**Background**

Small syrup makers fill 500 ml oval glass bottles with a jug and twist the caps on by hand. Fill levels wander and caps leak. The workshop that serves these kitchens wants one pneumatic bench that fills and caps, for one standing operator. It will build 24 a year.

**Goals**

- Fill 500 ml to within 5 ml, adjustable from 100 ml to 1.2 l, with syrup up to 85 °C.
- Tighten 38-400 screw caps to 2 N m, adjustable from 1 to 3 N m.
- Accept bottles 205 to 250 mm tall. The standard one is 216 mm tall and 92 x 57 mm in plan.
- Five finished bottles a minute.
- The product side comes apart for washing, with hand tools, in 15 minutes.
- Parts and labour under €6,000 a bench.

**Constraints**

- The room is wet and has no electric supply at the bench. Shop air is 6.3 bar and 400 l/min, through a quarter-inch ISO 6150 B coupling. Syrup comes from the kitchen's tank by a 13 mm hose.
- Room for the bench: 1.5 m long, 0.7 m deep, 2.4 m high. Controls that lie on the floor don't count.
- Work surface 0.75 to 0.95 m above the floor. It also carries 250 N of waiting bottles.
- At most 60 kg, so that two people can carry it in.
- It must not tip when someone pulls at its highest point with 150 N. The floor is concrete and may be drilled.
- A station runs only while the operator holds it on. A stop must be within reach, the air must lock off, and no dose may start by itself when air returns.
- Everything that syrup touches must suit hot food.

The designer's answer:

**What the brief asks of the machine**

- Dose: 1.2 l at most, and 5 ml of error at most, whatever the syrup's thickness.
- Cap: up to 3 N m, with enough push for the chuck to grip.
- Pull: 150 N at about 2 m is 300 N m, against 530 N of bench x 0.2 m to the feet = 106 N m. An unanchored bench tips at about 53 N, so it must be anchored.

**1. Two stations, one pair of hands**

One station could do both jobs, but nozzle and chuck would then take turns over one neck, which needs a powered transfer. At five bottles a minute the operator can carry the bottle across. The capper stands at the left and the filler at the right, 787 mm apart, each on its own column. A 90 degree HDPE vee locates each neck.

The frame is sawn 40 mm T-slot profile, and the columns are 50 mm, about 2.4 times as stiff ((50/40)^4). Heads and vees slide in the slots, which gives the height adjustment without machined ways. Each foot has a lug for an M8 floor anchor. The 19 mm plywood top sits at 860 mm. With 250 N at mid-span it sees 2.6 MPa (70.5 N m over 27,300 mm³).

**2. Measuring syrup between two hard stops**

Timed flow loses, because hot and cold syrup run at different speeds. A piston between stops measures volume directly.

- Bore 108 mm gives 9.16 ml/mm: 500 ml is 55 mm, 1.2 l is 131 mm. The stroke is 150 mm, and 5 ml is 0.55 mm of travel.
- An 80 mm bore needs 239 mm for 1.2 l. Barrel, cylinder and stop screw would each grow by about 90 mm and take the filler from 2.08 to 2.35 m, leaving almost no headroom.
- A 150 mm bore leaves 0.28 mm of travel for the same 5 ml.

A bought 63 mm stainless air cylinder sits in line above and pushes the piston directly: 3,117 mm² x 0.5 MPa = 1,560 N, or 1.7 bar in the syrup before friction. Its own adjustable stop screw sets the dose, so we make no volume mechanism beyond a knob, which helps to hold €6,000. The collar with the full-barrel switch must be moved to match: tripping 0.55 mm early can cost 5 ml.

The barrel is 316 tube with a 3 mm wall. At 2 bar its hoop stress is 3.6 MPa (0.2 x 54 / 3). The PTFE piston is 1 mm smaller than the bore, because it grows about 0.8 mm at 85 °C. Two FKM O-rings seal it. Four M6 rods with wing nuts hold the pump together.

**3. Syrup that goes one way and doesn't drip**

Two PTFE spring poppets in a 316 tee steer the flow. Standard 50.5 mm clamp ferrules open the tee for washing. The cages have unlike ends, so one put in upside down stops the clamp from closing.

A 32 x 75 cylinder lowers the nozzle on an acetal slider in a milled aluminium way. The spout ends 37 mm inside the neck, just below the point where it starts to widen. Raised, the tip clears the mouth by 27 mm. The stem closes at the spout's end, so no column of syrup hangs below the seal. Air for the dive is held to 1.8 bar: 804 mm² x 0.18 = 145 N, against 345 N for the lift at 5 bar.

**4. Tightening a cap without electricity**

A vane air motor with a 25:1 planetary gearbox (two stages of 1 + 48/12) runs at 500 rpm. It stalls at about 8 N m, so something must limit torque. Throttling it to a 2 N m stall would need about a quarter of the pressure, and the lift cylinder on the same line would lose its push. A ball clutch needs no throttling: the running motor leaves 5.1 bar in the line, which gives the chuck 314 mm² x 0.51 = 160 N of push.

- Three 6 mm balls on an 11.5 mm radius sit in 30 degree dimples under 200 N: 200 x tan 30° x 0.0115 = 1.3 N m without friction, about 2 N m greased. A nut behind a window in the nose sets it.
- An NBR cone grips the cap's rim. At 160 N push and friction of 0.5 it holds 0.5 x 160/sin 30° x 0.020 = 3.2 N m.
- Two acetal rails, 60 mm apart, take the twist from the bottle's 57 mm body. A hand alone would need about 22 N at each end of its 92 mm width at 2 N m. The bottle turns about 18 degrees and then bears on each rail with 87 N (2 N m / 23 mm).

**5. Carrying a chuck 94 mm in front of its slide**

The slide is one aluminium block with a 20 mm air bore between two guide bores. It gives 198 N down and 148 N up at 6.3 bar; the carriage weighs about 35 N. The downward push makes 198 x 0.094 = 18.6 N m. Two 10 mm hardened rods take it, at about 100 MPa where their M5 holes weaken them, against some 150 MPa of fatigue strength at a notch. Bush centres are 110 mm apart, so each bronze bush carries 85 N, or 0.5 MPa. The rods, 66 mm apart, also hold the 3 N m reaction with 45 N each. Hard rubber bumpers on them, 17 mm long, stop the raised chuck about 6 mm above a tight cap. Bumpers of 2 mm would leave 20 mm, where a finger fits.

**6. Air that stops when the foot lifts**

Each station has a regulator and a foot valve. A magnet switch lets a dose start only with the barrel full. From then on the pedal holds the main valve over, so a foot left down gives no second dose. A second switch and a delay valve hold the dose back until the nozzle is down. A spring returns the main valve when air fails. A quick exhaust empties the cylinder; the syrup should stop in about 0.2 s, to be tested.

Air enters at mid-bench through a lockable shut-off and a latching stop button 720 mm above the floor. They hang from an aluminium block under the top's front edge, 0.4 m from each station; on the left leg the button would be 0.9 m from the filler, and an arm reaches about 0.7 m. The shop's hose drops from the plug and goes straight back under the bench, clear of the feet.

Behind the button sits a reset valve, held open by the air at its own outlet. When air fails or the button is struck, it shuts and vents the drives, and only a push by hand opens it again. Without it, a foot left on a pedal would restart the capper, or start a dose once the barrel had filled. At the motor's 350 l/min it costs about 0.09 bar ((350/1200)² x 1 bar), or 3 of the chuck's 160 N.

Tubes to the moving parts run in loops. The product hose loops round the barrel to follow the nozzle's 75 mm.

**Making 24 a year**

- Profiles: sawn, core holes tapped. No welded frame to straighten.
- Flat 6061 plates: laser-cut, small holes drilled in jigs. Of these, only the column feet are welded; on the product side, the valve pipe, spout and nozzle studs are TIG-welded too.
- Tray: laser-cut and folded, hand edges broken.
- Mounts, motor plate, stop hanger, guide block, acetal blocks and bottle rails: milled. The slide body's bores are reamed in one set-up to keep the bushes in line.
- Housings, spindle, clutch, piston, wetted fittings: turned. Clutch driver and thrust ring are O1, hardened.
- Chuck insert: pressed in a simple two-plate mould, the only mould we pay for.
- Bought: the filler's two air cylinders, motor cartridge, air valves, bearings, bushes, seals, fittings, feet, clamping knobs.

**Assembly and service**

1. Screw legs and rails together; fit tray and feet, then the top with its bottle rails and stop hanger.
2. Bolt on the column feet and columns; slide in the nuts; fit the vees.
3. Build the capper on a table and lower it onto a capped sample bottle, which sets its height.
4. Hang the filler's cradle; stack block, rods and barrel; lower in the cylinder with lid and piston.
5. Add collar, controls, check valves and nozzle.
6. Fit the air inlet and pedals, anchor the feet, run the tubes, test for leaks, set dose and torque.

For washing, the air tubes are unplugged, and four wing nuts free lid, cylinder and piston as one. The valve tee's pipe lies in an open fork and lifts out with the block, once the nozzle guide is unbolted from it.

**Check against the brief**

- Dose range: met, 71 ml to 1.37 l. Repeat within 5 ml: to be tested.
- 85 °C: to be tested. The bottom block's acetal spigot has 0.6 mm in the bore and could grow by about that much if heated right through, so it must be turned 1 mm under the bore, like the piston.
- Torque 1 to 3 N m: to be tested; it depends on grease and on the cone's grip. That has 7% in hand at 3 N m, on a guessed friction that water lowers; if it slips, the cone must be slimmer.
- Bottles 205 to 250 mm: met; the vees and heads together allow 198 to 265 mm.
- Five a minute: to be tested. Filling and drawing take about 5.4 s and capping about 1.5 s of the 12 s.
- Washing in 15 minutes: to be tested.
- Hot food: to be tested, by grade; stainless steel, PTFE, acetal, FKM, silicone, PP and the stem nut's threadlocker touch the syrup.
- Wet room: to be tested; the top is plywood, whose holes must be sealed, and the chuck's hub, its set screws and the top's screws are only blackened steel, and must become stainless.
- No electricity, air coupling, 13 mm hose: met.
- Air: to be tested. The motor's 350 l/min, with drawing and nozzle lift at once, reaches 400 l/min; if pressure sags, the draw must be throttled.
- Space: met, about 1.26 x 0.56 m, and 2.08 m high with everything raised.
- Surface height: met, 860 mm. 250 N on it: met, 2.6 MPa where even wet plywood bears about 10.
- Mass: estimates run from 47 to 54 kg; to be weighed.
- 150 N pull: to be tested, anchored. Unanchored it fails. Two anchors must hold about 215 N each ((300 - 106) N m / 0.45 m / 2), and the maker must confirm the feet for that.
- Hold-to-run: met for dosing and capping; missed for the return strokes, since the pump refills and both heads lift with the foot off. Stopping them would leave the nozzle in the bottle; will the buyer allow them?
- Lock-off: met.
- Stop within reach: met, 0.4 m from each station.
- No dose on return of air: met, since the reset valve stays shut until a hand pushes it. Pushed with a foot on a pedal, it does start that station.
- €6,000: not costed; parts must be priced and hours counted before release. Stock profile, laser-cut plate, mostly bought drives and all-air control serve it.

Weak spots: nothing senses a bottle, so a dose can land on the bench, and at 85 °C it scalds. That protection is missed: a lever valve at the filler's vee, in the pedal's pilot line, must block the dose until a bottle stands there. Its mount and tubes have to be worked out, since they must follow the vee up, down and back. So has its lever, which must trip at under about 1 N, or it pushes the empty bottle away (0.33 kg x 9.81 x 0.3 of friction). A cap started by hand can stand one pitch, 4.2 mm, above its seat, which leaves under 2 mm below the raised chuck; whether it still slides under has to be tried. A bottle thicker than 59 mm needs the rails taken off, and then a hand must take the twist. Without air the capper head sinks slowly. A finger fits under the raised spout, and between chuck and vee when no bottle is there; they press with 145 and up to 198 N, so both need guards.

The model below doesn't have the lever valve, finger guards, smaller spigot or stainless hub and screws yet. I won't release it until they are in, the cost is counted and the buyer has allowed the return strokes.

design.py (build123d, millimetres) builds the pieces and their assembly, and ends with product, the parts list, where each made piece names the folder of its shop programs. Its other words: bodies: what moves as one, the first standing still; joins: how the copies of a body hold; joints: a tree, each at 0 in the pose drawn; stops: copies that meet at the end of a range; couples: gears, screws, belts and cables; followers: pushed along until they touch; springs: their two ends; cables: drawn only; order: each copy with the way it comes from, and how far; show: about six seconds of the product at work; carries: the load of its use; yearly: how many are made in a year; spec: the ratings, loads, sizes and flows of such a product; drives: what moves each axis; tools: tool points with their payload. Part 1 of 5:

FILE: design.py
"""Two-station pneumatic bench for glass syrup bottles: a screw capper at the left, a piston filler at the right."""

import math

from build123d import *


def polar(r, angle, z=0):
    return (r * math.cos(math.radians(angle)), r * math.sin(math.radians(angle)), z)


EDGE_BREAK = 0.3  # on cut edges that a hand meets

# ---- Bench (heights from the floor)
TOP_L, TOP_W, TOP_T, BAND_T = 1168, 458, 19, 2
DECK = 860
LEG, FOOT_H, LEG_CAP_T = 40, 28, 3.04
LEG_X, LEG_Y, LEG_L = (TOP_L - LEG) / 2, (TOP_W - LEG) / 2, DECK - TOP_T - FOOT_H
TRAY_Z, TRAY_T, TRAY_LIP, TRAY_BOLT_H, TRAY_NOTCH = 325, 1.9, 26, 15, 41
LONG_RAIL_Z, SHORT_RAIL_Z, TOP_RAIL_Z = TRAY_Z - LEG / 2, TRAY_Z - 1.5 * LEG, DECK - TOP_T - LEG / 2
LONG_RAIL_L, SHORT_RAIL_L = TOP_L - 2 * LEG, TOP_W - 2 * LEG
MAT_L, MAT_W, MAT_T, MAT_AT = 58, 100, 1.5, (0, -10)
# T-slot sections: size, slot, lip, chamber width, half core, floor width, core bore, corner void
SERIES_40 = (LEG, 8.2, 3, 21, 8, 13.4, 6.8, 5.8)
SERIES_50 = (50, 10.2, 4, 24, 11, 18, 10.2, 8)
TRAY_EAR_LOW = 5
TRAY_LIP_ENDS = ((TOP_L / 2 + TRAY_T, TOP_W / 2), (TOP_L / 2 - TRAY_NOTCH, TOP_W / 2 + TRAY_T))
FOOT_D, FOOT_LUG = 40, 36  # the lug takes an M8 floor anchor

# ---- Columns (x and y from the column's axis, heights from the deck)
CAPPER_X, FILLER_X, COLUMN_Y = -412, 375, 165
FACE, COLUMN_TOP, COLUMN_CAP_T = SERIES_50[0] / 2, 537, 3.04
BASE_T, BASE_RIGHT, BASE_FRONT, BASE_BACK, BACKING_T = 9.53, 88, -43, 63, 6.35
BASE_BOLT, RAIL_BOLT = (58, 0), (52, LEG_Y - COLUMN_Y)
UPRIGHT_T, UPRIGHT_TOP, UPRIGHT_FRONT, UPRIGHT_BACK, UPRIGHT_BOLTS = 7.94, 127, -24, 32, (70, 107)
GUSSET_T, GUSSET_L, GUSSET_H = 6.35, 48, 58
NUT_L, KNOB_NUT_L = 20, 15
LIP_PLAY = 0.3  # under a sliding block: an extruded lip varies by 0.2 each way
MOUNT_W, MOUNT_T, MOUNT_SINK = 127, 24, 11
CHEEK_T, CHEEK_L, CHEEK_H, CHEEK_SCREW = 12.7, 55, 46, 15

# ---- Bottle locators
LOCATOR_T, LOCATOR_LOW, LOCATOR_RIGHT, LOCATOR_HIGHEST = 12.7, 28, 68, 257
LOCATOR_FACE = -FACE - LOCATOR_T
ARM_D, ARM_X, ARM_DROP, ARM_BELOW, SHORT_ARM_L, LONG_ARM_L = 12, 58, 20, 16, 122, 190
VEE_H, VEE_T, VEE_W, VEE_BACK_W, VEE_APEX, VEE_TIP, VEE_BACK = 172, 19, 114, 88, 28.5, -20, 59
VEE_ROD_Y, VEE_ROD_START, VEE_ROD_END, VEE_SCREW_X = 48, -5, 145, 10
CROSS_W, CROSS_D, CROSS_LOW, CROSS_HIGH = 20, 24, -14, 35
LOCATOR_H = [VEE_H + side * ARM_DROP + ARM_BELOW for side in (1, -1)]  # the filler's cross block is turned over
WING_KNOB_STUD = 10

# ---- Capper slide (z from the slide body's underside)
CAPPER_Y, SLIDE_H = 0, 385
SLIDE_W, SLIDE_D, SLIDE_L = 90, 44, 176
SLIDE_Y = COLUMN_Y - FACE - MOUNT_T - SLIDE_D / 2
SLIDE_BORE, SLIDE_BORE_L, SLIDE_UP, SLIDE_DOWN = 20, 96, 17, 18  # raised, the chuck leaves no room for a finger over the cap
SLIDE_SCREWS, SLIDE_DOWEL, DOWEL_HOLE = [(x, z) for z in (10, 150) for x in (-18, 18)], (21, 162), 4.98
GUIDE_X, GUIDE_D, GUIDE_L, BUSH_D, BUSH_L = 33, 10, 258, 14, 16
BUSH_SPAN = 126  # the length of the bore that carries a rod's two bushes
GLAND_THREAD, GLAND_BORE, GLAND_SEAT, GLAND_L, BUMPER_H, GLAND_SEAL_Z, ROD_SEAL_Z = (28, 1.5), 25, 13.5, 22, 6, 17.5, 6
SLIDE_ROD_D, SLIDE_PISTON_H, ROD_SINK, ROD_SEAT = 10, 14, 3, 10.5
WEAR_BAND_ROOT, WEAR_BAND_W, WEAR_BAND_Z, SLIDE_SEAL_Z = 17, 4, 3.8, 9.5
SLIDE_PISTON_Z = GLAND_L + BUMPER_H + SLIDE_DOWN
LIFT_PORT, THROTTLE_X, THROTTLE_Z, THROTTLE_T, THROTTLE_SCREWS = (-10, 25), -23, 150, 14, ((8, -18), (8, 18))
CAPPER_MOUNT_LOW, CAPPER_MOUNT_HIGH, CAPPER_MOUNT_TOP = 388, 490, 555
CAPPER_GUIDES, ANGLE_BOLTS, ANGLE_X, ANGLE_T, CAPPER_DOWN = (415, 467), (415, 465), 52, 8, 40
ANGLE_W, ANGLE_L = 38, 60
SLIDE_SINK = 5.5

# ---- Capper spindle (z from the motor plate's top face)
MOTOR_H, PLATE_T, PLATE_FRONT, PLATE_BACK = 351, 16, -52, 137
MOTOR_D, MOTOR_TOP, BAND_LOW, BAND_HIGH, EXHAUST_Z = 57, 144, 43, 47, 96
EXHAUST_RING, EXHAUST_RING_W, LINER_SCREW_Z = 48.6, 14, 112
MOTOR_PIN_R, MOTOR_PIN_HOLE, MOTOR_PIN_SINK, SPANNER_HOLE = 24.75, 2.98, 5, (5, 4)  # the hole takes a DIN 1810 B hook spanner
NOSE_RINGS, NOSE_RING_W = (-30, -44), 1.3
RING_THREAD, RING_LOW, NOSE_THREAD, SPIGOT_END = (48, 1.5), 31, (42, 1.5), -29
CARTRIDGE_D, FRONT_PLATE_Z, LINER_Z, REAR_PLATE_Z, CARTRIDGE_TOP = 44, 59, 69, 119, 129
ROTOR_D, LINER_BORE, ECCENTRIC, VANES, VANE_T, VANE_W = 28, 33.2, 2.5, 5, 2, 9
MODULE, SUN, PLANET, RING, PLANETS, GEAR_W, STAGE_Z = 0.8, 12, 18, 48, 4, 8, (45.5, 32)
STAGE_RATIO, PLANET_R = 1 + RING / SUN, MODULE * (SUN + PLANET) / 2
UPPER_BEARING_Z, LOWER_BEARING_Z, BEARING = 14, -83, (12, 28, 8)  # 6001
BALL_D, BALL_R, BALL_Z, BALLS, BALL_TURN, DRIVE_HEX = 6, 11.5, -1.8, 3, 30, 10
DIMPLE_SLOPE = 30
DIMPLE = BALL_Z + BALL_D / 2 / math.cos(math.radians(DIMPLE_SLOPE))
DIMPLE_D = 2 * DIMPLE / math.tan(math.radians(DIMPLE_SLOPE))
THRUST_T, CLUTCH_SPRING, ADJUSTER_THREAD, ADJUSTER_H = 3, (3, 24, 28), (16, 1), 8  # spring: wire, outside, fitted length
THRUST_Z = BALL_Z - BALL_D / 2 - THRUST_T
ADJUSTER_Z = THRUST_Z - CLUTCH_SPRING[2] - ADJUSTER_H
CAP_T, CAP_SCREW_R, HUB_D, HUB_LOW, HUB_SET_Z, HUB_PIN_R, SPINDLE_END, FLAT_R = 3, 18, 40, -113, -97, 15, -105, 5
CHUCK_D, CHUCK_H, CHUCK_SINK, HUB_BOSS_D, HUB_PIN_HOLE = 65, 30, 6, 12, 3.98
CHUCK_LIP, INSERT_D, INSERT_H, LUG_D, LUG_H, LUG_R, LUGS = 1.5, 54, 16.5, 6, 4, 22, 3
CAP_D, CAP_SEAT, CONE_ANGLE = 40, 10, 30  # the cap's rim meets the cone 10 mm inside its mouth
INSERT_OUTSIDE = ((INSERT_D + 0.6, 0), (INSERT_D + 0.2, INSERT_H, 2.2))
SLIDE_ROD_L = SLIDE_H + SLIDE_PISTON_Z - MOTOR_H + ROD_SINK + ROD_SEAT
SPINDLE_FLAT_L, SPINDLE_THREAD_Z = 10, (-54, -28)
# The spring presses with 200 N as set: the greased clutch slips at 2 N m, under 1 with the adjuster slack and over 3 with it tight
ADJUSTER_D, ADJUSTER_SLACK, ADJUSTER_TIGHT, WINDOW_D, WINDOW_Z = 28, 6.5, 5, 16, -40.5
BALL_LIFT = BALL_Z + BALL_D / 2
AIR_INLET, ROTOR_BEARINGS = polar(18.5, 50), ((8, 16, 5), (6, 15, 5))
ROTOR_BEARING_Z = (FRONT_PLATE_Z + 1, CARTRIDGE_TOP - 6)

# ---- Dosing pump (x and y from the barrel's axis, heights from the deck)
BLOCK_W, BLOCK_LOW, BLOCK_TOP, SPIGOT_H, PORT_H, SHELF_T = 127, 347, 404, 12, 375, 7.94
PUMP_Y = COLUMN_Y - FACE - MOUNT_T - BLOCK_W / 2
BARREL_D, BARREL_BORE, BARREL_SINK, LID_LOW, LID_TOP = 114, 108, 4, 600, 634
TIE, TIE_LOW, TIE_TOP = 47, 331, 645
SEAL_ROOT, SEAL_W, PISTON_H, PISTON_SEALS, COUPLING_T, STROKE = 101, 5, 30, (8, 22), 5, 150
PISTON_LOW = BLOCK_TOP + SPIGOT_H + 0.5  # the last half millimetre sweeps the priming air into the well
WELL_D, WELL_DEEP = 30, 9
DOSE = 55  # 9.16 ml a millimetre, from the volume screw down to the cylinder's own stop: 500 ml
CYLINDER_D, CYLINDER_BORE, CYLINDER_THREAD, HEAD_TOP, TUBE_TOP, CYLINDER_TOP = 66, 63, (36, 1.5), 680, 925, 960
CYLINDER_PORT_H, CYLINDER_PORT_TURN, CYLINDER_SCREWS, CYLINDER_TOP_PORT = 662, 243, ((0, -24), (0, 24)), (-24, 0)
COLLAR_D, COLLAR_LOW, COLLAR_H, SWITCH_R, SWITCH_H, HOME_TURN = 102, 817, 24, 42, 22, 75
COLLAR_TURN, COLLAR_SLIT, COLLAR_SCREW_SEAT, COLLAR_NOTCH = 30, 2, -10, 36.5
POST_D, POST_L, POST_STUD = 12, 24, 16
VOLUME_ROD_L, VOLUME_HEAD_H, VOLUME_SEAL_T, VOLUME_KNOB_H, VOLUME_KNOB_GRIP, VALVE_PLATE_T = 210, 5, 2, 24, 15, 4.76
STUB_TOP = TUBE_TOP - VOLUME_HEAD_H - STROKE
VOLUME_KNOB_LOW = STUB_TOP + DOSE + VOLUME_ROD_L - VOLUME_KNOB_GRIP
FILLER_MOUNT_TOP, FILLER_GUIDES, FILLER_KNOB, FILLER_DOWN, TIE_HOLE = 468, (357, 447), 440, 30, (52, 437)
SHELF_SCREW_X, BRACE_T, BRACE_L, BRACE_TOP, BRACE_SCREWS, BRACE_FOOT_Y = 40, 9.53, 80, 412, (365, 398), 20
REGULATOR_AT, VALVE_AT, VALVE_SCREWS, PANEL_SCREWS = (13, 77), (-88, -12), ((0, -38), (0, 38)), ((-17, -17), (17, 17))
BARREL_SEAL_H = BLOCK_TOP + 5.5
BARREL_L = LID_LOW + BARREL_SINK - BLOCK_TOP
DELAY_AT, DIVE_AT, SHUTTLE_AT, SMALL_VALVE_SCREWS = (-24, -72), (-85, -80), (-86, 50), ((-22, 0), (22, 0))
DELAY_PORT_X, DIVE_PORT_X, SHUTTLE_PORT_X = 7, 9, 10.5
STAY_T, STAY_SCREW_X, STAY_SCREWS = 6.35, -45, (376, 400)
NOSE_NUT_HEX, NOSE_NUT_H, NOSE_NUT_TOP, NOSE_NUT_ROOM = 46, 10, 619, 68
TIE_THREAD_L = 20
PISTON_SINK, PISTON_RECESS, SLEEVE_D, BOLT_HEX, BOLT_HEX_H, BOLT_SEAL_Z, BOLT_L = 8, 31, 16, 17, 5, 4, 48
AIR_PISTON_H, SWITCH_LEAD = 24, 4  # a switch trips 4 mm before the magnet faces it
HOME_SWITCH_LOW = COLLAR_LOW - POST_L - SWITCH_H
AIR_PISTON_LOW = HOME_SWITCH_LOW + (SWITCH_H - AIR_PISTON_H) / 2 - SWITCH_LEAD - DOSE  # the home switch trips only as the barrel comes full
VALVE_WINDOW = (34, 58)

# ---- Check valves (z from the tee's branch)
TEE_X, TEE_Y, TEE_D, TEE_LOW, TEE_TOP, ELBOW_LEG = -106, 150, 38, -52, 61.5, 28
FERRULE_D, FERRULE_RIM, GASKET_T, CHAMBER_D, WAY_D, BRANCH_SEAT = 50.5, 2.85, 1.5, 26, 16, 14  # DIN 32676 DN 25 clamp ferrule
BEAD_CIRCLE, BEAD_D = 43.5, 3.2  # its groove for the gasket's bead
PIPE_D, PIPE_BORE, GASKET_SQUEEZE = 21.3, 15.8, 0.4  # 1/2 inch schedule 40 pipe
POPPET_T, POPPET_LIFT, RETAINER_H, CHECK_SPRING, BARB_CAP_L, CLAMP_BOLT_Y, CLAMP_EAR = 5, 5, 15, (0.8, 12, 19.5), 32, 37, 9
POPPET_GUIDE, CAGE_HEAD, CAGE_FOOT = 10, (24, 3), (25, 10)  # the guide's length; diameter and length of the cage's two unlike ends
CHECK_H = POPPET_T + CHECK_SPRING[2] + RETAINER_H
CHECK_SEATS = (TEE_LOW - GASKET_T, TEE_TOP + GASKET_T - CHECK_H)
LOWER_CHAMBER_TOP = CHECK_SEATS[0] + CHECK_H
HOSE_D, HOSE_GRIP, HOSE_CLAMP_W = 20, 17, 7

# ---- Nozzle (x and y from the nozzle's axis, heights from the deck)
NOZZLE_Y, NOZZLE_UP, NOZZLE_DOWN = -68, 25, 50  # the tip opens under the neck, where the bottle widens
GUIDE_LEFT, GUIDE_W, GUIDE_FRONT, GUIDE_LOW, GUIDE_TOP, COVER_T = -BLOCK_W / 2, 38, -22, 320, 489, 6.35
GUIDE_BACK, LIFTER_X = PUMP_Y - BLOCK_W / 2 - NOZZLE_Y, GUIDE_LEFT + GUIDE_W / 2
WAY_W, WAY_DEEP, WAY_TOP, POCKET_Y, POCKET_W, POCKET_Z = 24, 31, 465, 31, 28, (332, 428)
SPANNER_ROOM_FRONT, SPANNER_ROOM_LOW, END_SWITCH_Y = -18, 436, 27
COVER_SCREWS = [(y, z) for y in (GUIDE_FRONT + 5, GUIDE_BACK - 6) for z in (326, 400, 477)]
COVER_BOLT_Y, COVER_BOLTS = -32, (360, 392)  # into the pump's bottom block
SLIDER_LOW, SLIDER_H, STUDS, STUD_D, STUD_SEAT, STUD_L = 332, 90, (340, 372), 10, 14.5, 28
LIFTER_D, LIFTER_THREAD, LIFTER_TOP, LIFTER_PORTS = 36, (26, 1.5), 624, (510, 614)
LIFTER_NOSE, LIFTER_ROD_D, LIFTER_ROD_THREAD, SLIDER_GRIP = 13, 12, (10, 1.25), 20
NOZZLE_D, NOZZLE_LOW, NOZZLE_TOP, NOZZLE_HEX, PIPE_GRIP = 36, 332, 402, 32, 16
REDUCER_LOW, SPOUT_D, SPOUT_BORE, SPOUT_LOW, SPOUT_GRIP = 275, 10, 8, 229, 8
REDUCER_D, REDUCER_FLATS, REDUCER_FLAT_L, REDUCER_FLAT_Z = 29, 27, 12, 296
STEM_D, STEM_LOW, STEM_TOP, STEM_LIFT, SPIDER_T, NOZZLE_SPRING, STEM_CAP_T = 3, 218, 383, 5, 3, (0.6, 7, 22), 6
STEM_HEAD, SPIDER_HUB, TIP_BORE, TIP_PILOT = (5, 1.5), (6, 12), 2.97, STEM_LIFT + 3
SEAT_D, SEAT_ANGLE, SEAT_MOUTH_R, SEAT_THROAT_R = 9.2, 20, 0.2, 1  # the O-ring's lead-in to ISO 3601-2
SEAT_L = (SEAT_D - SPOUT_BORE) / 2 / math.tan(math.radians(SEAT_ANGLE))
SPIDER_Z, STEM_THREAD_L = NOZZLE_LOW + PIPE_GRIP, 10
STEM_CAP_Z = SPIDER_Z + SPIDER_T + NOZZLE_SPRING[2]
ELBOW_LOW, ELBOW_RISE, ELBOW_R, ELBOW_TURN, BARB_L = 425, 14, 30, 45, 22
BRANCH_L, BRANCH_THREAD_L = TEE_Y - BRANCH_SEAT - ELBOW_LEG + PIPE_GRIP, PIPE_GRIP + 4
SLIDER_LEFT, SLIDER_RIGHT, STUD_END = GUIDE_LEFT + 0.1, GUIDE_LEFT + WAY_DEEP - 0.1, -STUD_SEAT - STUD_L
STUD_SCREW_X = STUD_END - 8
LIFTER_FLOOR, LIFTER_PISTON_H = LIFTER_PORTS[0] + 5, 18
NOZZLE_HEX_H, REDUCER_GROOVE_W, REDUCER_SEAL_BORE = 14, 3.5, 21.6
SPOUT_L = REDUCER_LOW + SPOUT_GRIP - SPOUT_LOW
TIP_SEAL_Z = 0.8  # shut, the seat squeezes the O-ring by 15%
ELBOW_BEND = Pos(ELBOW_R, 0, ELBOW_RISE) * Rot(0, ELBOW_TURN, 0) * Pos(-ELBOW_R, 0, 0)
ELBOW_END = ELBOW_BEND * Pos(0, 0, ELBOW_RISE + 6)

# ---- Air controls on the tray, and the bottles
PEDALS = ((-375, -118, TRAY_Z + TRAY_T), (FILLER_X, -300, 0))  # the filler's pedal stands on the floor
PEDAL_W, PEDAL_L, SOLE_T, HOOD_W, HOOD_H, HOOD_T, HOOD_Y = 60, 135, 2, 130, 125, 1.5, (-30, 80)
TREADLE_PIVOT, TREADLE_SLOPE, PEDAL_PORT_Y, PEDAL_PORT_Z, PEDAL_HALF = (-5, 74, 68), 32, 103, 50, 22
REGULATOR_HALF, REGULATOR_H, BONNET_H, REGULATOR_X, GAUGE_D, SMALL_GAUGE_D = 21, 30, 36, -55, 42, 27
BOTTLE_H, BOTTLE_TURNS, NECK_THREAD = 216, (90, 58), (37.5, 4.2)  # 38-400 neck finish
# Two rails keep the capper's bottle from turning with its cap
BOTTLE_GAP, BOTTLE_RAIL_W, BOTTLE_RAIL_H, BOTTLE_RAIL_ENDS = 60, 20, 40, (-45, 25)
BOTTLE_RAIL_X, BOTTLE_RAIL_SCREWS = (BOTTLE_GAP + BOTTLE_RAIL_W) / 2, (-30, 10)
BOTTLE_RAIL_HOLES = [(CAPPER_X + side * BOTTLE_RAIL_X, CAPPER_Y + y) for side in (-1, 1) for y in BOTTLE_RAIL_SCREWS]
BANJO_LEGS, THROTTLE_LEG, PORT_LEG, LIFT_LEG = ((15, 205, 22), (31, 275, 22)), (30, 0, 24), (18, 0, 24), (10, 0, 16)
MOTOR_BUSH_H, MOTOR_FITTING_H, STRAIGHT_H, TUBE_PITCH, CLIP_L, TIE_W = 16, 26, 20, 8.6, 26, 4
PORT_RISE = 26
THROTTLE_IN, THROTTLE_OUT = (-20, -THROTTLE_T / 2, 8), (-4, -THROTTLE_T / 2, -32)
PEDAL_OUTLETS = (PEDAL_PORT_Y + 5, PEDAL_PORT_Y + 25)
SHUT_OFF_L, DELAY_HALF, DELAY_OUT_H = 52, 13, PORT_LEG[0] - VALVE_PLATE_T
# The 5/2 valve's sockets (x, y, tube) open downward, into the loom
VALVE_PORTS = {"dose": (7, -20, 6), "dive": (-7, -20, 6), "draw": (7, 20, 6), "lift": (-7, 20, 6),
               "hold": (7, -6.5, 4), "to end": (-7, -6.5, 4), "to home": (7, 6.5, 4), "start": (-7, 6.5, 4)}
VALVE_H, VALVE_SOCKET, STOP_SCREWS, STOP_HALF, STOP_H = 34, 8, ((-10, -12), (10, 12)), 17, 30
# The air inlet and the stop button hang under the top's front edge, midway between the stations
STOP_X, STOP_Z, STOP_PLATE_HALF, STOP_BOLTS, STOP_BANJO_TURN = -18, 720, 22, (-12, 12), -5
HANGER_X, HANGER_T, HANGER_W, HANGER_L, HANGER_SCREWS, RESET_L = STOP_X - 44, 15, 60, 145, (-LEG_Y, 26 - LEG_Y), 50
COUPLER_L, COUPLER_START = 62, 10
BOTTLE_ROWS = ((0, 72, 42), (8, 81, 51), (24, 86, 55), (50, 90, 57), (80, 92, 57), (105, 90, 56), (125, 83, 54), (140, 70, 51), (151, 54, 46), (160, 40, 40))

# ---- Threads (major diameter, pitch) and standard parts
M3, M4, M5, M6, M8, M10, M12 = (3, 0.5), (4, 0.7), (5, 0.8), (6, 1), (8, 1.25), (10, 1.5), (12, 1.75)
G18, G14, G12 = (9.73, 0.907), (13.16, 1.337), (20.96, 1.814)  # ISO 228 pipe threads G1/8, G1/4, G1/2
# The product's fittings have G1/2's sizes to ISO 7-1, and seal on the thread: a taper R1/2 in a parallel Rp1/2. The taper is drawn straight
PIPE_TAP_DRILL = 19.05  # 3/4 inch
CLEAR = {3: 3.4, 4: 4.5, 5: 5.5, 6: 6.6, 8: 9, 10: 11, 12: 13.5}
CAP_HEAD = {3: 5.5, 4: 7, 5: 8.5, 6: 10, 8: 13, 10: 16}
KEY = {3: 2.5, 4: 3, 5: 4, 6: 5, 8: 6, 10: 8}
WASHER_T = {6: 1.6, 8: 1.6}
HEXAGON = {3: (5.5, 2.4), 4: (7, 3.2), 6: (10, 5.2), 8: (13, 6.8), 10: (16, 8.4), 12: (18, 10.8)}
STANDARD = {
    "Top screw": "ISO10642 M8x30", "Rail screw": "ISO4762 M8x50", "Tray screw": "ISO7380 M6x10", "Foot nut": "ISO4032 M8",
    "Column bolt": "ISO4017 M12x60", "Column cap bolt": "ISO4017 M12x20", "Base bolt": "ISO7380 M8x45", "Base bolt nut": "ISO4032 M8",
    "Rail bolt": "ISO4762 M8x40", "Rail washer": "ISO7089 M8", "Upright bolt": "ISO7380 M8x20", "Stop screw": "ISO4026 M8x12",
    "Guide screw": "ISO4762 M6x25", "Locator screw": "ISO10642 M6x25", "Cheek screw": "ISO10642 M6x25", "Arm screw": "ISO7380 M6x25",
    "Arm end screw": "ISO7380 M6x12", "Arm washer": "ISO7089 M8", "Cross screw": "ISO4762 M6x12", "Vee screw": "ISO10642 M4x16",
    "Angle screw": "ISO7380 M6x30", "Angle bolt": "ISO7380 M8x20", "Lock screw": "ISO4026 M5x8", "Slide screw": "ISO4762 M5x50",
    "Slide dowel": "ISO2338 5x50", "Rod screw": "ISO10642 M5x16", "Slide piston screw": "ISO10642 M5x20", "Throttle screw": "ISO4762 M3x16",
    "Slide seal": "ORING 15x2.5", "Gland seal": "ORING 20x2.5", "Rod seal": "ORING 10x2", "Clutch ball": "BALL 6",
    "Adjuster screw": "ISO4026 M4x6", "Liner screw": "ISO4026 M4x6", "Bearing cap screw": "ISO10642 M3x8", "Hub screw": "ISO4026 M6x12", "Chuck pin": "ISO2338 4x12",
    "Chuck screw": "ISO7380 M6x25", "Chuck washer": "ISO7093 M6", "Mount cheek screw": "ISO4762 M6x25", "Shelf screw": "ISO4762 M6x20", "Brace screw": "ISO10642 M6x20",
    "Brace foot screw": "ISO10642 M4x20", "Tie nut": "ISO4032 M6", "Tie washer": "ISO7093 M6", "Wing nut": "DIN315 M6",
    "Barrel seal": "ORING 100x4", "Piston seal": "ORING 100x4", "Bolt seal": "ORING 26x2.5", "Reducer seal": "ORING 18x2", "Collar screw": "ISO4762 M6x25",
    "Switch screw": "ISO4762 M3x30", "Stay screw": "ISO7380 M6x20", "Jam nut": "ISO4032 M12",
    "Valve plate screw": "ISO10642 M6x16", "Panel screw": "ISO4762 M4x12", "Clamp bolt": "ISO4762 M6x25", "Clamp bolt nut": "ISO4032 M6",
    "Cover screw": "ISO4762 M4x16", "Cover bolt": "ISO4762 M6x20", "Stud screw": "ISO4762 M5x20", "Slider nut": "ISO4035 M10x1.25",
    "Tip seal": "ORING 6x1.5", "Stem nut": "ISO4032 M3", "Motor pin": "ISO2338 3x8", "Stop plate screw": "ISO7380 M6x12",
    "Bottle rail screw": "ISO7380 M6x30", "Bottle rail washer": "ISO7093 M6",
}

UP, DOWN, LEFT, RIGHT, FRONT, BACK = (0, 0, 1), (0, 0, -1), (-1, 0, 0), (1, 0, 0), (0, -1, 0), (0, 1, 0)
ABOVE, BELOW = (Align.CENTER, Align.CENTER, Align.MIN), (Align.CENTER, Align.CENTER, Align.MAX)
CORNERS = ((-1, -1), (1, -1), (-1, 1), (1, 1))
FRONT_CROSSINGS = [(RIGHT, LONG_RAIL_Z), (BACK, SHORT_RAIL_Z)]
REAR_CROSSINGS = [*FRONT_CROSSINGS, (RIGHT, TOP_RAIL_Z)]


# ======================================================================== Features
def at(way, x=0, y=0, z=0, toward=None):
    """A place on a face whose outward normal is way."""
    return Plane((x, y, z), x_dir=toward or (RIGHT if abs(way[2]) > 0.5 else UP), z_dir=way).location


def on(way, *points):
    return Locations(*[at(way, *point) for point in points])


def around(count, start=0):
    return [start + 360 * k / count for k in range(count)]


def brick(x0, x1, y0, y1, z0, z1, mode=Mode.ADD):
    with Locations((x0, y0, z0)):
        Box(x1 - x0, y1 - y0, z1 - z0, align=Align.MIN, mode=mode)


def boss(d, z0, z1, mode=Mode.ADD):
    with Locations((0, 0, z0)):
        Cylinder(d / 2, z1 - z0, align=ABOVE, mode=mode)


def drilled(d, depth):
    boss(d, -depth, 0, Mode.SUBTRACT)


def mouth(d, size):
    """A 45 degree lead-in or countersink on a hole of diameter d."""
    Cone(d / 2, d / 2 + size, size, align=BELOW, mode=Mode.SUBTRACT)


def tap_drill(thread):
    if thread == G12:
        return PIPE_TAP_DRILL
    core = thread[0] - thread[1]
    return math.ceil(core * 10 - 0.3) / 10 if core < 13 else math.ceil(core * 2 - 0.1) / 2


def tapped(thread, depth):
    """A blind thread; its core hole runs three pitches further."""
    drilled(thread[0], depth)
    drilled(tap_drill(thread), depth + 3 * thread[1])


def counterbored(thread, depth, sink):
    drilled(CLEAR[thread[0]], depth)
    drilled(CAP_HEAD[thread[0]] + 1, sink)


def countersunk(thread, depth):
    d = CLEAR[thread[0]]
    drilled(d, depth)
    mouth(d, (2.24 * thread[0] - d) / 2)


def outline(*points, plane=Plane.XY, radius=0):
    """A closed sketch through points; a third number on a point chamfers that corner."""
    corners = []
    for before, point, after in zip(points[-1:] + points[:-1], points, points[1:] + points[:1]):
        here = Vector(*point[:2])
        corners += [here + (Vector(*other[:2]) - here).normalized() * point[2] for other in (before, after)] if len(point) > 2 else [here]
    with BuildSketch(plane) as sketch:
        with BuildLine():
            Polyline(*[a for a, b in zip(corners, corners[1:] + corners[:1]) if (a - b).length > 1e-6], close=True)
        make_face()
        if radius:
            fillet(sketch.vertices(), radius)
    return sketch.sketch


def section(*points):
    """The half section (diameter, z, chamfer) of a round piece."""
    return outline(*[(d / 2, *rest) for d, *rest in points], plane=Plane.XZ)


def seal_groove(d, root, z, width, *edge):
    """The four corners of a groove, in the order of rising z; a further number chamfers its two edges."""
    return (d, z - width / 2, *edge), (root, z - width / 2), (root, z + width / 2), (d, z + width / 2, *edge)


def hexagon(flats, z0, z1, mode=Mode.ADD, radius=0):
    with BuildSketch(Plane.XY.offset(z0)) as sketch:
        RegularPolygon(flats / 2, 6, major_radius=False)
        if radius:
            fillet(sketch.vertices(), radius)
    extrude(sketch.sketch, z1 - z0, mode=mode)


def plate(x0, x1, y0, y1, radius=0, plane=Plane.XY):
    return outline((x0, y0), (x1, y0), (x1, y1), (x0, y1), radius=radius, plane=plane)


def ring(d, bore, height):
    with BuildPart() as piece:
        boss(d, 0, height)
        boss(bore, 0, height, Mode.SUBTRACT)
    return piece.part


def coil(spring):
    wire, outside, fitted = spring
    return ring(outside, outside - 2 * wire, fitted)


def standard(name):
    """Screws, nuts, washers, pins, balls and O-rings, to their standards' sizes."""
    norm, size = STANDARD[name].split()
    d, length = [float(number) for number in (size.lstrip("M") + "x0").split("x")[:2]]
    with BuildPart() as piece:
        if norm in ("ISO4762", "ISO7380", "ISO10642", "ISO4017", "ISO4026"):
            revolve(section((0, -length), (d, -length, d / 12), (d, 0), (0, 0)), Axis.Z)
        if norm == "ISO4762":
            revolve(section((0, 0), (CAP_HEAD[d], 0), (CAP_HEAD[d], d, d / 10), (0, d)), Axis.Z)
            hexagon(KEY[d], 0.45 * d, d, Mode.SUBTRACT)
        elif norm == "ISO7380":
            revolve(section((0, 0), (1.75 * d, 0), (1.75 * d, 0.1 * d), (1.45 * d, 0.35 * d), (0.85 * d, 0.55 * d), (0, 0.55 * d)), Axis.Z)
            hexagon(KEY[d] - 1, 0.15 * d, d, Mode.SUBTRACT)
        elif norm == "ISO10642":
            Cone(d / 2, 1.12 * d, 0.62 * d, align=BELOW)
            hexagon(0.63 * d, -0.44 * d, 0, Mode.SUBTRACT)
        elif norm == "ISO4017":
            hexagon(HEXAGON[d][0], 0, 0.63 * d)
        elif norm == "ISO4026":
            hexagon(d / 2, -d / 2, 0, Mode.SUBTRACT)
        elif norm in ("ISO4032", "ISO4035"):
            hexagon(HEXAGON[d][0], 0, HEXAGON[d][1] if norm == "ISO4032" else d / 2)
            boss(d, 0, d, Mode.SUBTRACT)
        elif norm == "DIN315":
            Cone(d, 0.8 * d, 1.3 * d, align=ABOVE)
            for side in (-1, 1):
                wing = [(0.7 * side, 0.4), (2.5 * side, 1.7), (2.3 * side, 2.6), (1.5 * side, 2.6), (0.7 * side, 1.3)]
                extrude(outline(*[(x * d, z * d) for x, z in wing], plane=Plane.XZ), 0.2 * d, both=True)
            boss(d, 0, 1.3 * d, Mode.SUBTRACT)
        elif norm in ("ISO7089", "ISO7093"):
            boss((2 if norm == "ISO7089" else 3) * d, 0, WASHER_T[d])
            boss(d + (0.4 if d < 10 else 0.5), 0, WASHER_T[d], Mode.SUBTRACT)
        elif norm == "ISO2338":
            revolve(section((0, 0), (d, 0, 0.4), (d, length, 0.4), (0, length)), Axis.Z)
        elif norm == "ORING":
            Torus((d + length) / 2, length / 2)
        elif norm == "BALL":
            Sphere(d / 2)
    return piece.part


# ======================================================================== Bench
def t_slot(series):
    size, slot, lip, chamber, core, floor, bore, void = series
    face, knee, wall = size / 2, core + (chamber - floor) / 2, size / 20
    side = [(face + 1, slot / 2), (face - lip, slot / 2), (face - lip, chamber / 2), (knee, chamber / 2), (core, floor / 2)]
    with BuildSketch() as sketch:
        RectangleRounded(size, size, size / 16)
        with PolarLocations(0, 4):
            Polygon(*side, *[(x, -y) for x, y in reversed(side)], align=None, mode=Mode.SUBTRACT)
        with GridLocations(size - 2 * wall - void, size - 2 * wall - void, 2, 2):
            RectangleRounded(void, void, 1, mode=Mode.SUBTRACT)
        Circle(bore / 2, mode=Mode.SUBTRACT)
    return sketch.sketch


def profile_bar(series, length, thread, depths, crossings=()):
    """A length of T-slot profile, tapped at both ends; each crossing passes a rail's screw and lets its head through the lips."""
    half = series[0] / 2
    with BuildPart() as bar:
        extrude(t_slot(series), length)
        for end, depth in zip((at(DOWN), at(UP, z=length)), depths):
            with Locations(end):
                drilled(thread[0], depth)
        for way, z in crossings:
            for side in (1, -1):
                normal = tuple(side * v for v in way)
                with on(normal, (half * normal[0], half * normal[1], z - FOOT_H)):
                    counterbored(M8, half, series[2] + 2)
    return bar.part


def make_front_leg():
    return profile_bar(SERIES_40, LEG_L, M8, (25, 14), FRONT_CROSSINGS)


def make_rear_leg():
    return profile_bar(SERIES_40, LEG_L, M8, (25, 14), REAR_CROSSINGS)


def make_leg_cap():
    """Covers the leg's sawn end, and is the seat of the foot's jam nut."""
    with BuildPart() as cap:
        extrude(plate(-LEG / 2, LEG / 2, -LEG / 2, LEG / 2, LEG / 16), LEG_CAP_T)
        boss(CLEAR[8], 0, LEG_CAP_T, Mode.SUBTRACT)
    return cap.part


def make_long_rail():
    return profile_bar(SERIES_40, LONG_RAIL_L, M8, (25, 25))


def make_short_rail():
    return profile_bar(SERIES_40, SHORT_RAIL_L, M8, (25, 25))


def make_top():
    with BuildPart() as top:
        Box(TOP_L - 2 * BAND_T, TOP_W - 2 * BAND_T, TOP_T, align=BELOW)
        with on(UP, *[(i * LEG_X, j * LEG_Y) for i, j in CORNERS], *[(HANGER_X, y) for y in HANGER_SCREWS]):
            countersunk(M8, TOP_T)
        with Locations(*BOTTLE_RAIL_HOLES):
            drilled(CLEAR[6], TOP_T)
        with Locations((CAPPER_X, COLUMN_Y), (FILLER_X, COLUMN_Y)):
            drilled(CLEAR[12], TOP_T)
            with Locations(BASE_BOLT, RAIL_BOLT):
                drilled(CLEAR[8], TOP_T)
    return top.part


def edge_band(length):
    with BuildPart() as band:
        Box(length, BAND_T, TOP_T)
    return band.part


def make_long_edge_band():
    return edge_band(TOP_L)


def make_short_edge_band():
    return edge_band(TOP_W - 2 * BAND_T)


def tray_section(half, plane):
    """A shallow U whose lips stand against the legs' outer faces; the inside radius is one thickness."""
    with BuildSketch(plane) as sketch:
        RectangleRounded(2 * (half + TRAY_T), 2 * TRAY_LIP, 2 * TRAY_T, align=(Align.CENTER, Align.MIN))
        with Locations((0, TRAY_T)):
            RectangleRounded(2 * half, 2 * TRAY_LIP, TRAY_T, align=(Align.CENTER, Align.MIN), mode=Mode.SUBTRACT)
        Rectangle(4 * half, 2 * TRAY_LIP, mode=Mode.INTERSECT)
        chamfer(sketch.vertices().group_by(Axis.Y)[-1], EDGE_BREAK)
    return sketch.sketch


def make_tray():
    x, y = TOP_L / 2, TOP_W / 2
    with BuildPart() as tray:
        extrude(tray_section(x, Plane.XZ), y - TRAY_NOTCH, both=True)
        extrude(tray_section(y, Plane.YZ), x - TRAY_NOTCH, both=True)
        for inner, outer in ((x, x + TRAY_T), (-x, -x - TRAY_T)):  # the end lips run on past the legs as ears
            ear = outline((inner, TRAY_EAR_LOW), (outer, TRAY_EAR_LOW, EDGE_BREAK), (outer, TRAY_LIP, EDGE_BREAK), (inner, TRAY_LIP, EDGE_BREAK), plane=Plane.XZ)
            extrude(ear, y, both=True)
        with Locations(*[(i * u, j * v, TRAY_EAR_LOW) for u, v in TRAY_LIP_ENDS for i, j in CORNERS]):  # the lips' upright edges are broken too
            Box(math.sqrt(2) * EDGE_BREAK, math.sqrt(2) * EDGE_BREAK, TRAY_LIP, rotation=(0, 0, 45), align=ABOVE, mode=Mode.SUBTRACT)
        for i, j in CORNERS:
            with on((i, 0, 0), (i * (x + TRAY_T), j * LEG_Y, TRAY_BOLT_H)):
                drilled(CLEAR[6], TRAY_T)
    return tray.part


def make_mat():
    with BuildPart() as mat:
        extrude(plate(-MAT_L / 2, MAT_L / 2, -MAT_W / 2, MAT_W / 2, 6), MAT_T)
    return mat.part


def make_bottle_rail():
    """Stands on the top at z = 0, with the neck's axis at y = 0. Its front is pointed, to lead the bottle in."""
    half, (front, back) = BOTTLE_RAIL_W / 2, BOTTLE_RAIL_ENDS
    with BuildPart() as rail:
        extrude(outline((-half, front, 6), (half, front, 6), (half, back), (-half, back)), BOTTLE_RAIL_H)
        with on(DOWN, *[(0, y) for y in BOTTLE_RAIL_SCREWS]):
            tapped(M6, 12)
    return rail.part


def make_foot():
    """A bolt-down foot, its lug toward +y. The bench is tall and narrow, so it is anchored to the floor where it is used."""
    with BuildPart() as foot:
        revolve(section((0, 0), (FOOT_D, 0), (FOOT_D, 5), (16, 11), (8, 11), (8, FOOT_H + 20, 0.6), (0, FOOT_H + 20)), Axis.Z)
        hexagon(13, 11, 15)
        extrude(plate(-12, 12, 0, FOOT_LUG + 12, 6), 4)
        with Locations((0, FOOT_LUG)):
            boss(CLEAR[8], 0, 4, Mode.SUBTRACT)
    return foot.part


def slot_nut(series, thread, holes=(0,), slides=False):
    """z = 0 is the profile's face; the nut lies along x, behind the lips. A sliding one is drawn up against its plate and leaves the lips free."""
    _, slot, lip, chamber, *_ = series
    ends, play = (holes[0] - NUT_L / 2, holes[-1] + NUT_L / 2), LIP_PLAY * slides
    with BuildPart() as nut:
        brick(*ends, 2 - chamber / 2, chamber / 2 - 2, -2 * lip - 2, -lip - play)
        brick(*ends, 0.2 - slot / 2, slot / 2 - 0.2, -lip - play, 0 if slides else -1)
        if slot - thread[0] < 1.5:
            brick(-6, 6, -slot / 2, slot / 2, -lip, 0, Mode.SUBTRACT)
        with Locations(*[(x, 0) for x in holes]):
            drilled(thread[0], 2 * lip + 2)
    return nut.part


def make_knob_nut():
    """DIN 508 M8 for a 10 mm slot: its neck stands out of the slot and keys into the clamp cheek."""
    half, lip = KNOB_NUT_L / 2, SERIES_50[2]
    with BuildPart() as nut:
        brick(-half, half, -half, half, -lip - 6, -lip)
        extrude(plate(-half, half, -4.85, 4.85, 1, Plane.XY.offset(-lip)), 6)
        boss(M8[0], -lip - 6, 6, Mode.SUBTRACT)
    return nut.part


# ======================================================================== Columns and their welded feet
def make_column():
    return profile_bar(SERIES_50, COLUMN_TOP - BASE_T, M12, (30, 22))


def make_column_cap():
    """Closes the slots, so that a head can't be lifted off its column."""
    with BuildPart() as cap:
        extrude(plate(-FACE, FACE, -FACE, FACE, 3), COLUMN_CAP_T)
        boss(CLEAR[12], 0, COLUMN_CAP_T, Mode.SUBTRACT)
    return cap.part


def make_base_plate():
    with BuildPart() as base:
        extrude(plate(-FACE, BASE_RIGHT, BASE_FRONT, BASE_BACK, 2), BASE_T)
        boss(CLEAR[12], 0, BASE_T, Mode.SUBTRACT)
        with Locations(BASE_BOLT, RAIL_BOLT):
            boss(CLEAR[8], 0, BASE_T, Mode.SUBTRACT)
    return base.part


def make_backing_plate():
    with BuildPart() as backing:
        extrude(plate(-FACE - 15, BASE_RIGHT, BASE_FRONT, 22, 5), BACKING_T)
        boss(CLEAR[12], 0, BACKING_T, Mode.SUBTRACT)
        with Locations(BASE_BOLT):
            boss(CLEAR[8], 0, BACKING_T, Mode.SUBTRACT)
    return backing.part


def make_upright():
    """Drawn flat: x runs toward the rear, y is the height above the deck."""
    with BuildPart() as upright:
        extrude(outline((UPRIGHT_FRONT, BASE_T), (UPRIGHT_BACK, BASE_T), (UPRIGHT_BACK, UPRIGHT_TOP, 3), (UPRIGHT_FRONT, UPRIGHT_TOP, 3)), UPRIGHT_T)
        with Locations(*[(0, h) for h in UPRIGHT_BOLTS]):
            boss(CLEAR[8], 0, UPRIGHT_T, Mode.SUBTRACT)
    return upright.part


def make_gusset():
    land = 2
    with BuildPart() as gusset:
        extrude(outline((0, 0), (GUSSET_L, 0), (GUSSET_L, land), (land, GUSSET_H), (0, GUSSET_H)), GUSSET_T)
    return gusset.part


def make_clamp_cheek():
    """Drawn flat: x runs toward the rear, y up. The star knob draws it against the column's side."""
    with BuildPart() as cheek:
        back, half = CHEEK_L - FACE, CHEEK_H / 2
        extrude(outline((-FACE, -half), (back, -half, 3), (back, half, 3), (-FACE, half)), CHEEK_T)
        extrude(plate(-5.1, 5.1, -KNOB_NUT_L / 2 - 0.25, KNOB_NUT_L / 2 + 0.25, 1), CHEEK_T, mode=Mode.SUBTRACT)
        with on(LEFT, *[(-FACE, side * CHEEK_SCREW, CHEEK_T / 2) for side in (-1, 1)]):
            tapped(M6, 14)
    return cheek.part


def make_star_knob():
    with BuildPart() as knob:
        with BuildSketch(Plane.XY.offset(13)) as star:
            Circle(21)
            with PolarLocations(24, 6):
                Circle(8, mode=Mode.SUBTRACT)
            fillet(star.vertices(), 2.5)
        extrude(amount=15)
        fillet(knob.edges().group_by(Axis.Z)[-1], 2)
        Cone(10, 11, 13, align=ABOVE)
        boss(M8[0], -24, 0)
    return knob.part


# ======================================================================== Bottle locators
def make_locator_plate():
    """Drawn flat about its guide screw; z points to the front."""
    with BuildPart() as piece:
        extrude(plate(-FACE, LOCATOR_RIGHT, -LOCATOR_LOW, CHEEK_H / 2, 2), LOCATOR_T)
        with on(UP, (ARM_X, -ARM_BELOW, LOCATOR_T)):
            drilled(CLEAR[6], LOCATOR_T)
        with on(UP, (0, 0, LOCATOR_T), *[(FACE + CHEEK_T / 2, side * CHEEK_SCREW, LOCATOR_T) for side in (-1, 1)]):
            countersunk(M6, LOCATOR_T)
    return piece.part


def tapped_rod(d, length, thread, depth, both=True):
    with BuildPart() as rod:
        revolve(section((0, 0), (d, 0, 0.5), (d, length, 0.5), (0, length)), Axis.Z)
        with Locations(at(DOWN), *[at(UP, z=length)] * both):
            tapped(thread, depth)
    return rod.part


def make_short_arm():
    return tapped_rod(ARM_D, SHORT_ARM_L, M6, 14)


def make_long_arm():
    return tapped_rod(ARM_D, LONG_ARM_L, M6, 14)


def make_vee_rod():
    length = VEE_ROD_END - VEE_ROD_START
    with BuildPart() as rod:
        revolve(section((0, 0), (ARM_D, 0, 1), (ARM_D, length, 1), (0, length)), Axis.Z)
        with on(BACK, (0, ARM_D / 2, VEE_SCREW_X - VEE_ROD_START)):
            drilled(M4[0], ARM_D)
    return rod.part


def make_cross_block():
    """The vee's rod runs along x through the origin, the arm along y above it."""
    with BuildPart() as block:
        extrude(plate(-CROSS_W / 2, CROSS_W / 2, CROSS_LOW, CROSS_HIGH, 3, Plane.XZ), CROSS_D / 2, both=True)
        with on(RIGHT, (CROSS_W / 2, 0, 0)):
            drilled(ARM_D + 0.1, CROSS_W)
        with on(FRONT, (0, -CROSS_D / 2, ARM_DROP)):
            drilled(ARM_D + 0.1, CROSS_D)
        with on(UP, (0, 0, CROSS_HIGH)):
            drilled(M6[0], CROSS_HIGH - ARM_DROP)
        with on(DOWN, (0, 0, CROSS_LOW)):
            drilled(M6[0], -CROSS_LOW)
    return block.part


def make_wing_knob():
    with BuildPart() as knob:
        boss(M6[0], -WING_KNOB_STUD, 0)
        Cone(7, 8, 12, align=ABOVE)
        extrude(plate(-24, 24, 10, 28, 5, Plane.XZ), 5, both=True)
    return knob.part


def make_vee():
    """A 90 degree notch centres the bottle's neck on the origin."""
    mouth_half, shoulder, waist = VEE_APEX - VEE_TIP, 14, 34
    side = [(mouth_half, VEE_TIP), (VEE_W / 2, VEE_TIP), (VEE_W / 2, shoulder), (VEE_BACK_W / 2, waist), (VEE_BACK_W / 2, VEE_BACK)]
    with BuildPart() as vee:
        with BuildSketch() as sketch:
            add(outline((0, VEE_APEX), *side, *[(-x, y) for x, y in reversed(side)]))
            inside = [v for v in sketch.vertices() if v.Y in (VEE_APEX, waist)]
            fillet([v for v in sketch.vertices() if v.Y not in (VEE_APEX, waist)], 3)
            fillet([v for v in sketch.vertices() if any(v.distance_to(corner) < 0.01 for corner in inside)], 8)
        extrude(amount=VEE_T / 2, both=True)
        with on(RIGHT, (VEE_BACK_W / 2, VEE_ROD_Y, 0)):
            drilled(ARM_D + 0.1, VEE_BACK_W / 2 - VEE_ROD_START)
        with on(BACK, (VEE_SCREW_X, VEE_BACK, 0)):
            countersunk(M4, VEE_BACK - VEE_ROD_Y)
    return vee.part


# ======================================================================== Capper slide
def make_capper_mount():
    """y = 0 bears on the column; z is the height above the deck."""
    side = [(MOUNT_W / 2, CAPPER_MOUNT_LOW), (MOUNT_W / 2, CAPPER_MOUNT_HIGH), (FACE + 2, CAPPER_MOUNT_HIGH), (FACE + 2, CAPPER_MOUNT_TOP)]
    corners = [*side[:2], side[-1]]
    with BuildPart() as mount:
        extrude(outline(*side, *[(-x, z) for x, z in reversed(side)], plane=Plane.XZ), MOUNT_T, dir=FRONT)
        fillet([e for e in mount.edges().filter_by(Axis.Y) if e.center().Z == CAPPER_MOUNT_HIGH and abs(e.center().X) < MOUNT_W / 3], 8)
        fillet([e for e in mount.edges().filter_by(Axis.Y) if (abs(e.center().X), e.center().Z) in corners], 1)
        chamfer(mount.faces().filter_by(Axis.Y).edges(), EDGE_BREAK)
        with on(FRONT, *[(0, -MOUNT_T, h) for h in CAPPER_GUIDES]):
            counterbored(M6, MOUNT_T, MOUNT_SINK)
        with on(FRONT, *[(x, -MOUNT_T, SLIDE_H + z) for x, z in SLIDE_SCREWS]):
            tapped(M5, 14)
        with on(FRONT, (SLIDE_DOWEL[0], -MOUNT_T, SLIDE_H + SLIDE_DOWEL[1])):
            drilled(DOWEL_HOLE, MOUNT_T)
        with on(FRONT, *[(ANGLE_X, -MOUNT_T, h) for h in ANGLE_BOLTS]):
            drilled(CLEAR[6], MOUNT_T)
        with on(RIGHT, *[(MOUNT_W / 2, -MOUNT_T / 2, h) for h in ANGLE_BOLTS]):
            drilled(M5[0], MOUNT_W / 2 - ANGLE_X)
    return mount.part


def make_clamp_angle():
    """The corner lies on the column's front right edge; z is the height above the deck."""
    legs = ((0, 0), (ANGLE_W, 0), (ANGLE_W, ANGLE_T), (ANGLE_T, ANGLE_T), (ANGLE_T, ANGLE_L), (0, ANGLE_L))
    with BuildPart() as angle:
        extrude(outline(*legs, plane=Plane.XY.offset(CAPPER_MOUNT_LOW)), CAPPER_MOUNT_HIGH - CAPPER_MOUNT_LOW)
        with on(FRONT, *[(ANGLE_X - FACE, 0, h) for h in ANGLE_BOLTS]):
            drilled(M6[0], ANGLE_T)
        with on(LEFT, *[(0, FACE, h) for h in ANGLE_BOLTS]):
            drilled(CLEAR[8], ANGLE_T)
    return angle.part


def make_slide_body():
    """A hard-anodised air cylinder between two bushed guide holes. The lift port opens into the gland's wider bore, where the piston's seal can't touch it."""
    front, step = -SLIDE_D / 2, GLAND_L + BUMPER_H + 0.5
    with BuildPart() as body:
        extrude(plate(-SLIDE_W / 2, SLIDE_W / 2, front, -front, 2), SLIDE_L)
        chamfer(body.faces().filter_by(Axis.Z).edges(), EDGE_BREAK)
        with on(DOWN, (0, 0, 0)):
            drilled(GLAND_THREAD[0], 10)
            drilled(tap_drill(GLAND_THREAD), GLAND_SEAT)
            drilled(GLAND_BORE, step - 0.5)
            drilled(GLAND_BORE - 0.5, step)
            drilled(SLIDE_BORE, SLIDE_BORE_L)
            drilled(SLIDE_BORE - 0.5, SLIDE_BORE_L + 2)
            with Locations((0, 0, -GLAND_SEAT)):
                mouth(GLAND_BORE, 0.3)
            with Locations((0, 0, -step)):
                mouth(SLIDE_BORE, 1)
        with on(UP, (0, 0, SLIDE_L)):
            drilled(G14[0], 11)
            drilled(tap_drill(G14), SLIDE_L - SLIDE_BORE_L)
        with on(DOWN, (-GUIDE_X, 0, 0), (GUIDE_X, 0, 0)):  # one reamed bore keeps a rod's two bushes in line
            drilled(BUSH_D, BUSH_SPAN)
            mouth(BUSH_D, 0.5)
        with on(UP, (-GUIDE_X, 0, SLIDE_L), (GUIDE_X, 0, SLIDE_L)):
            drilled(BUSH_D + 0.5, SLIDE_L - BUSH_SPAN)
            mouth(BUSH_D + 0.5, EDGE_BREAK)
        with on(FRONT, *[(x, front, z) for x, z in SLIDE_SCREWS]):
            counterbored(M5, SLIDE_D, SLIDE_SINK)
            mouth(CAP_HEAD[5] + 1, EDGE_BREAK)
        with on(FRONT, (SLIDE_DOWEL[0], front, SLIDE_DOWEL[1])):
            drilled(5.1, SLIDE_D)
        with on(FRONT, (LIFT_PORT[0], front, LIFT_PORT[1])):
            drilled(M5[0], 7)
            drilled(tap_drill(M5), SLIDE_D / 2 - 2)
        with on(FRONT, *[(THROTTLE_X + x, front, THROTTLE_Z + z) for x, z in THROTTLE_SCREWS]):
            tapped(M3, 7)
    return body.part


def make_guide_bush():
    """Pressed in on a mandrel, which leaves the bore at this size."""
    with BuildPart() as bush:
        revolve(section((GUIDE_D + 0.05, 0, 0.3), (BUSH_D + 0.04, 0, 0.5), (BUSH_D + 0.04, BUSH_L, 0.5), (GUIDE_D + 0.05, BUSH_L, 0.3)), Axis.Z)
    return bush.part


def make_guide_rod():
    return tapped_rod(GUIDE_D, GUIDE_L, M5, 15, both=False)


def make_slide_rod():
    return tapped_rod(SLIDE_ROD_D, SLIDE_ROD_L, M5, 15)


def make_slide_piston():
    """Only its seal and its wear band touch the bore."""
    d, socket, hole, head = SLIDE_BORE - 0.4, SLIDE_ROD_D + 0.1, CLEAR[5], 2.24 * M5[0]
    with BuildPart() as piston:
        revolve(section((socket, 0, 0.3), (d, 0, 0.5), *seal_groove(d, WEAR_BAND_ROOT, WEAR_BAND_Z, WEAR_BAND_W + 0.2),
                        *seal_groove(d, SLIDE_BORE - 4.2, SLIDE_SEAL_Z, 3.3), (d, SLIDE_PISTON_H, 0.5),
                        (head, SLIDE_PISTON_H), (hole, SLIDE_PISTON_H - (head - hole) / 2), (hole, ROD_SINK), (socket, ROD_SINK)), Axis.Z)
    return piston.part


def make_wear_band():
    with BuildPart() as band:
        add(ring(SLIDE_BORE - 0.05, WEAR_BAND_ROOT, WEAR_BAND_W))
        brick(0, SLIDE_BORE, -0.5, 0.5, 0, WEAR_BAND_W, Mode.SUBTRACT)
    return band.part

def make_gland():
    d, bore, land = GLAND_BORE - 0.1, SLIDE_ROD_D + 0.1, 26
    with BuildPart() as gland:
        revolve(section((bore, 0, 0.5), (GLAND_THREAD[0], 0, 0.5), (GLAND_THREAD[0], 9), (land, 10), (land, GLAND_SEAT), (d, GLAND_SEAT),
                        *seal_groove(d, GLAND_BORE - 4.2, GLAND_SEAL_Z, 3.3), (d, GLAND_L, 0.5), (bore, GLAND_L, 0.5),
                        *reversed(seal_groove(bore, 13.3, ROD_SEAL_Z, 2.65))), Axis.Z)
        with on(DOWN, (-10, 0, 0), (10, 0, 0)):  # for a pin spanner
            drilled(3, 3)
    return gland.part
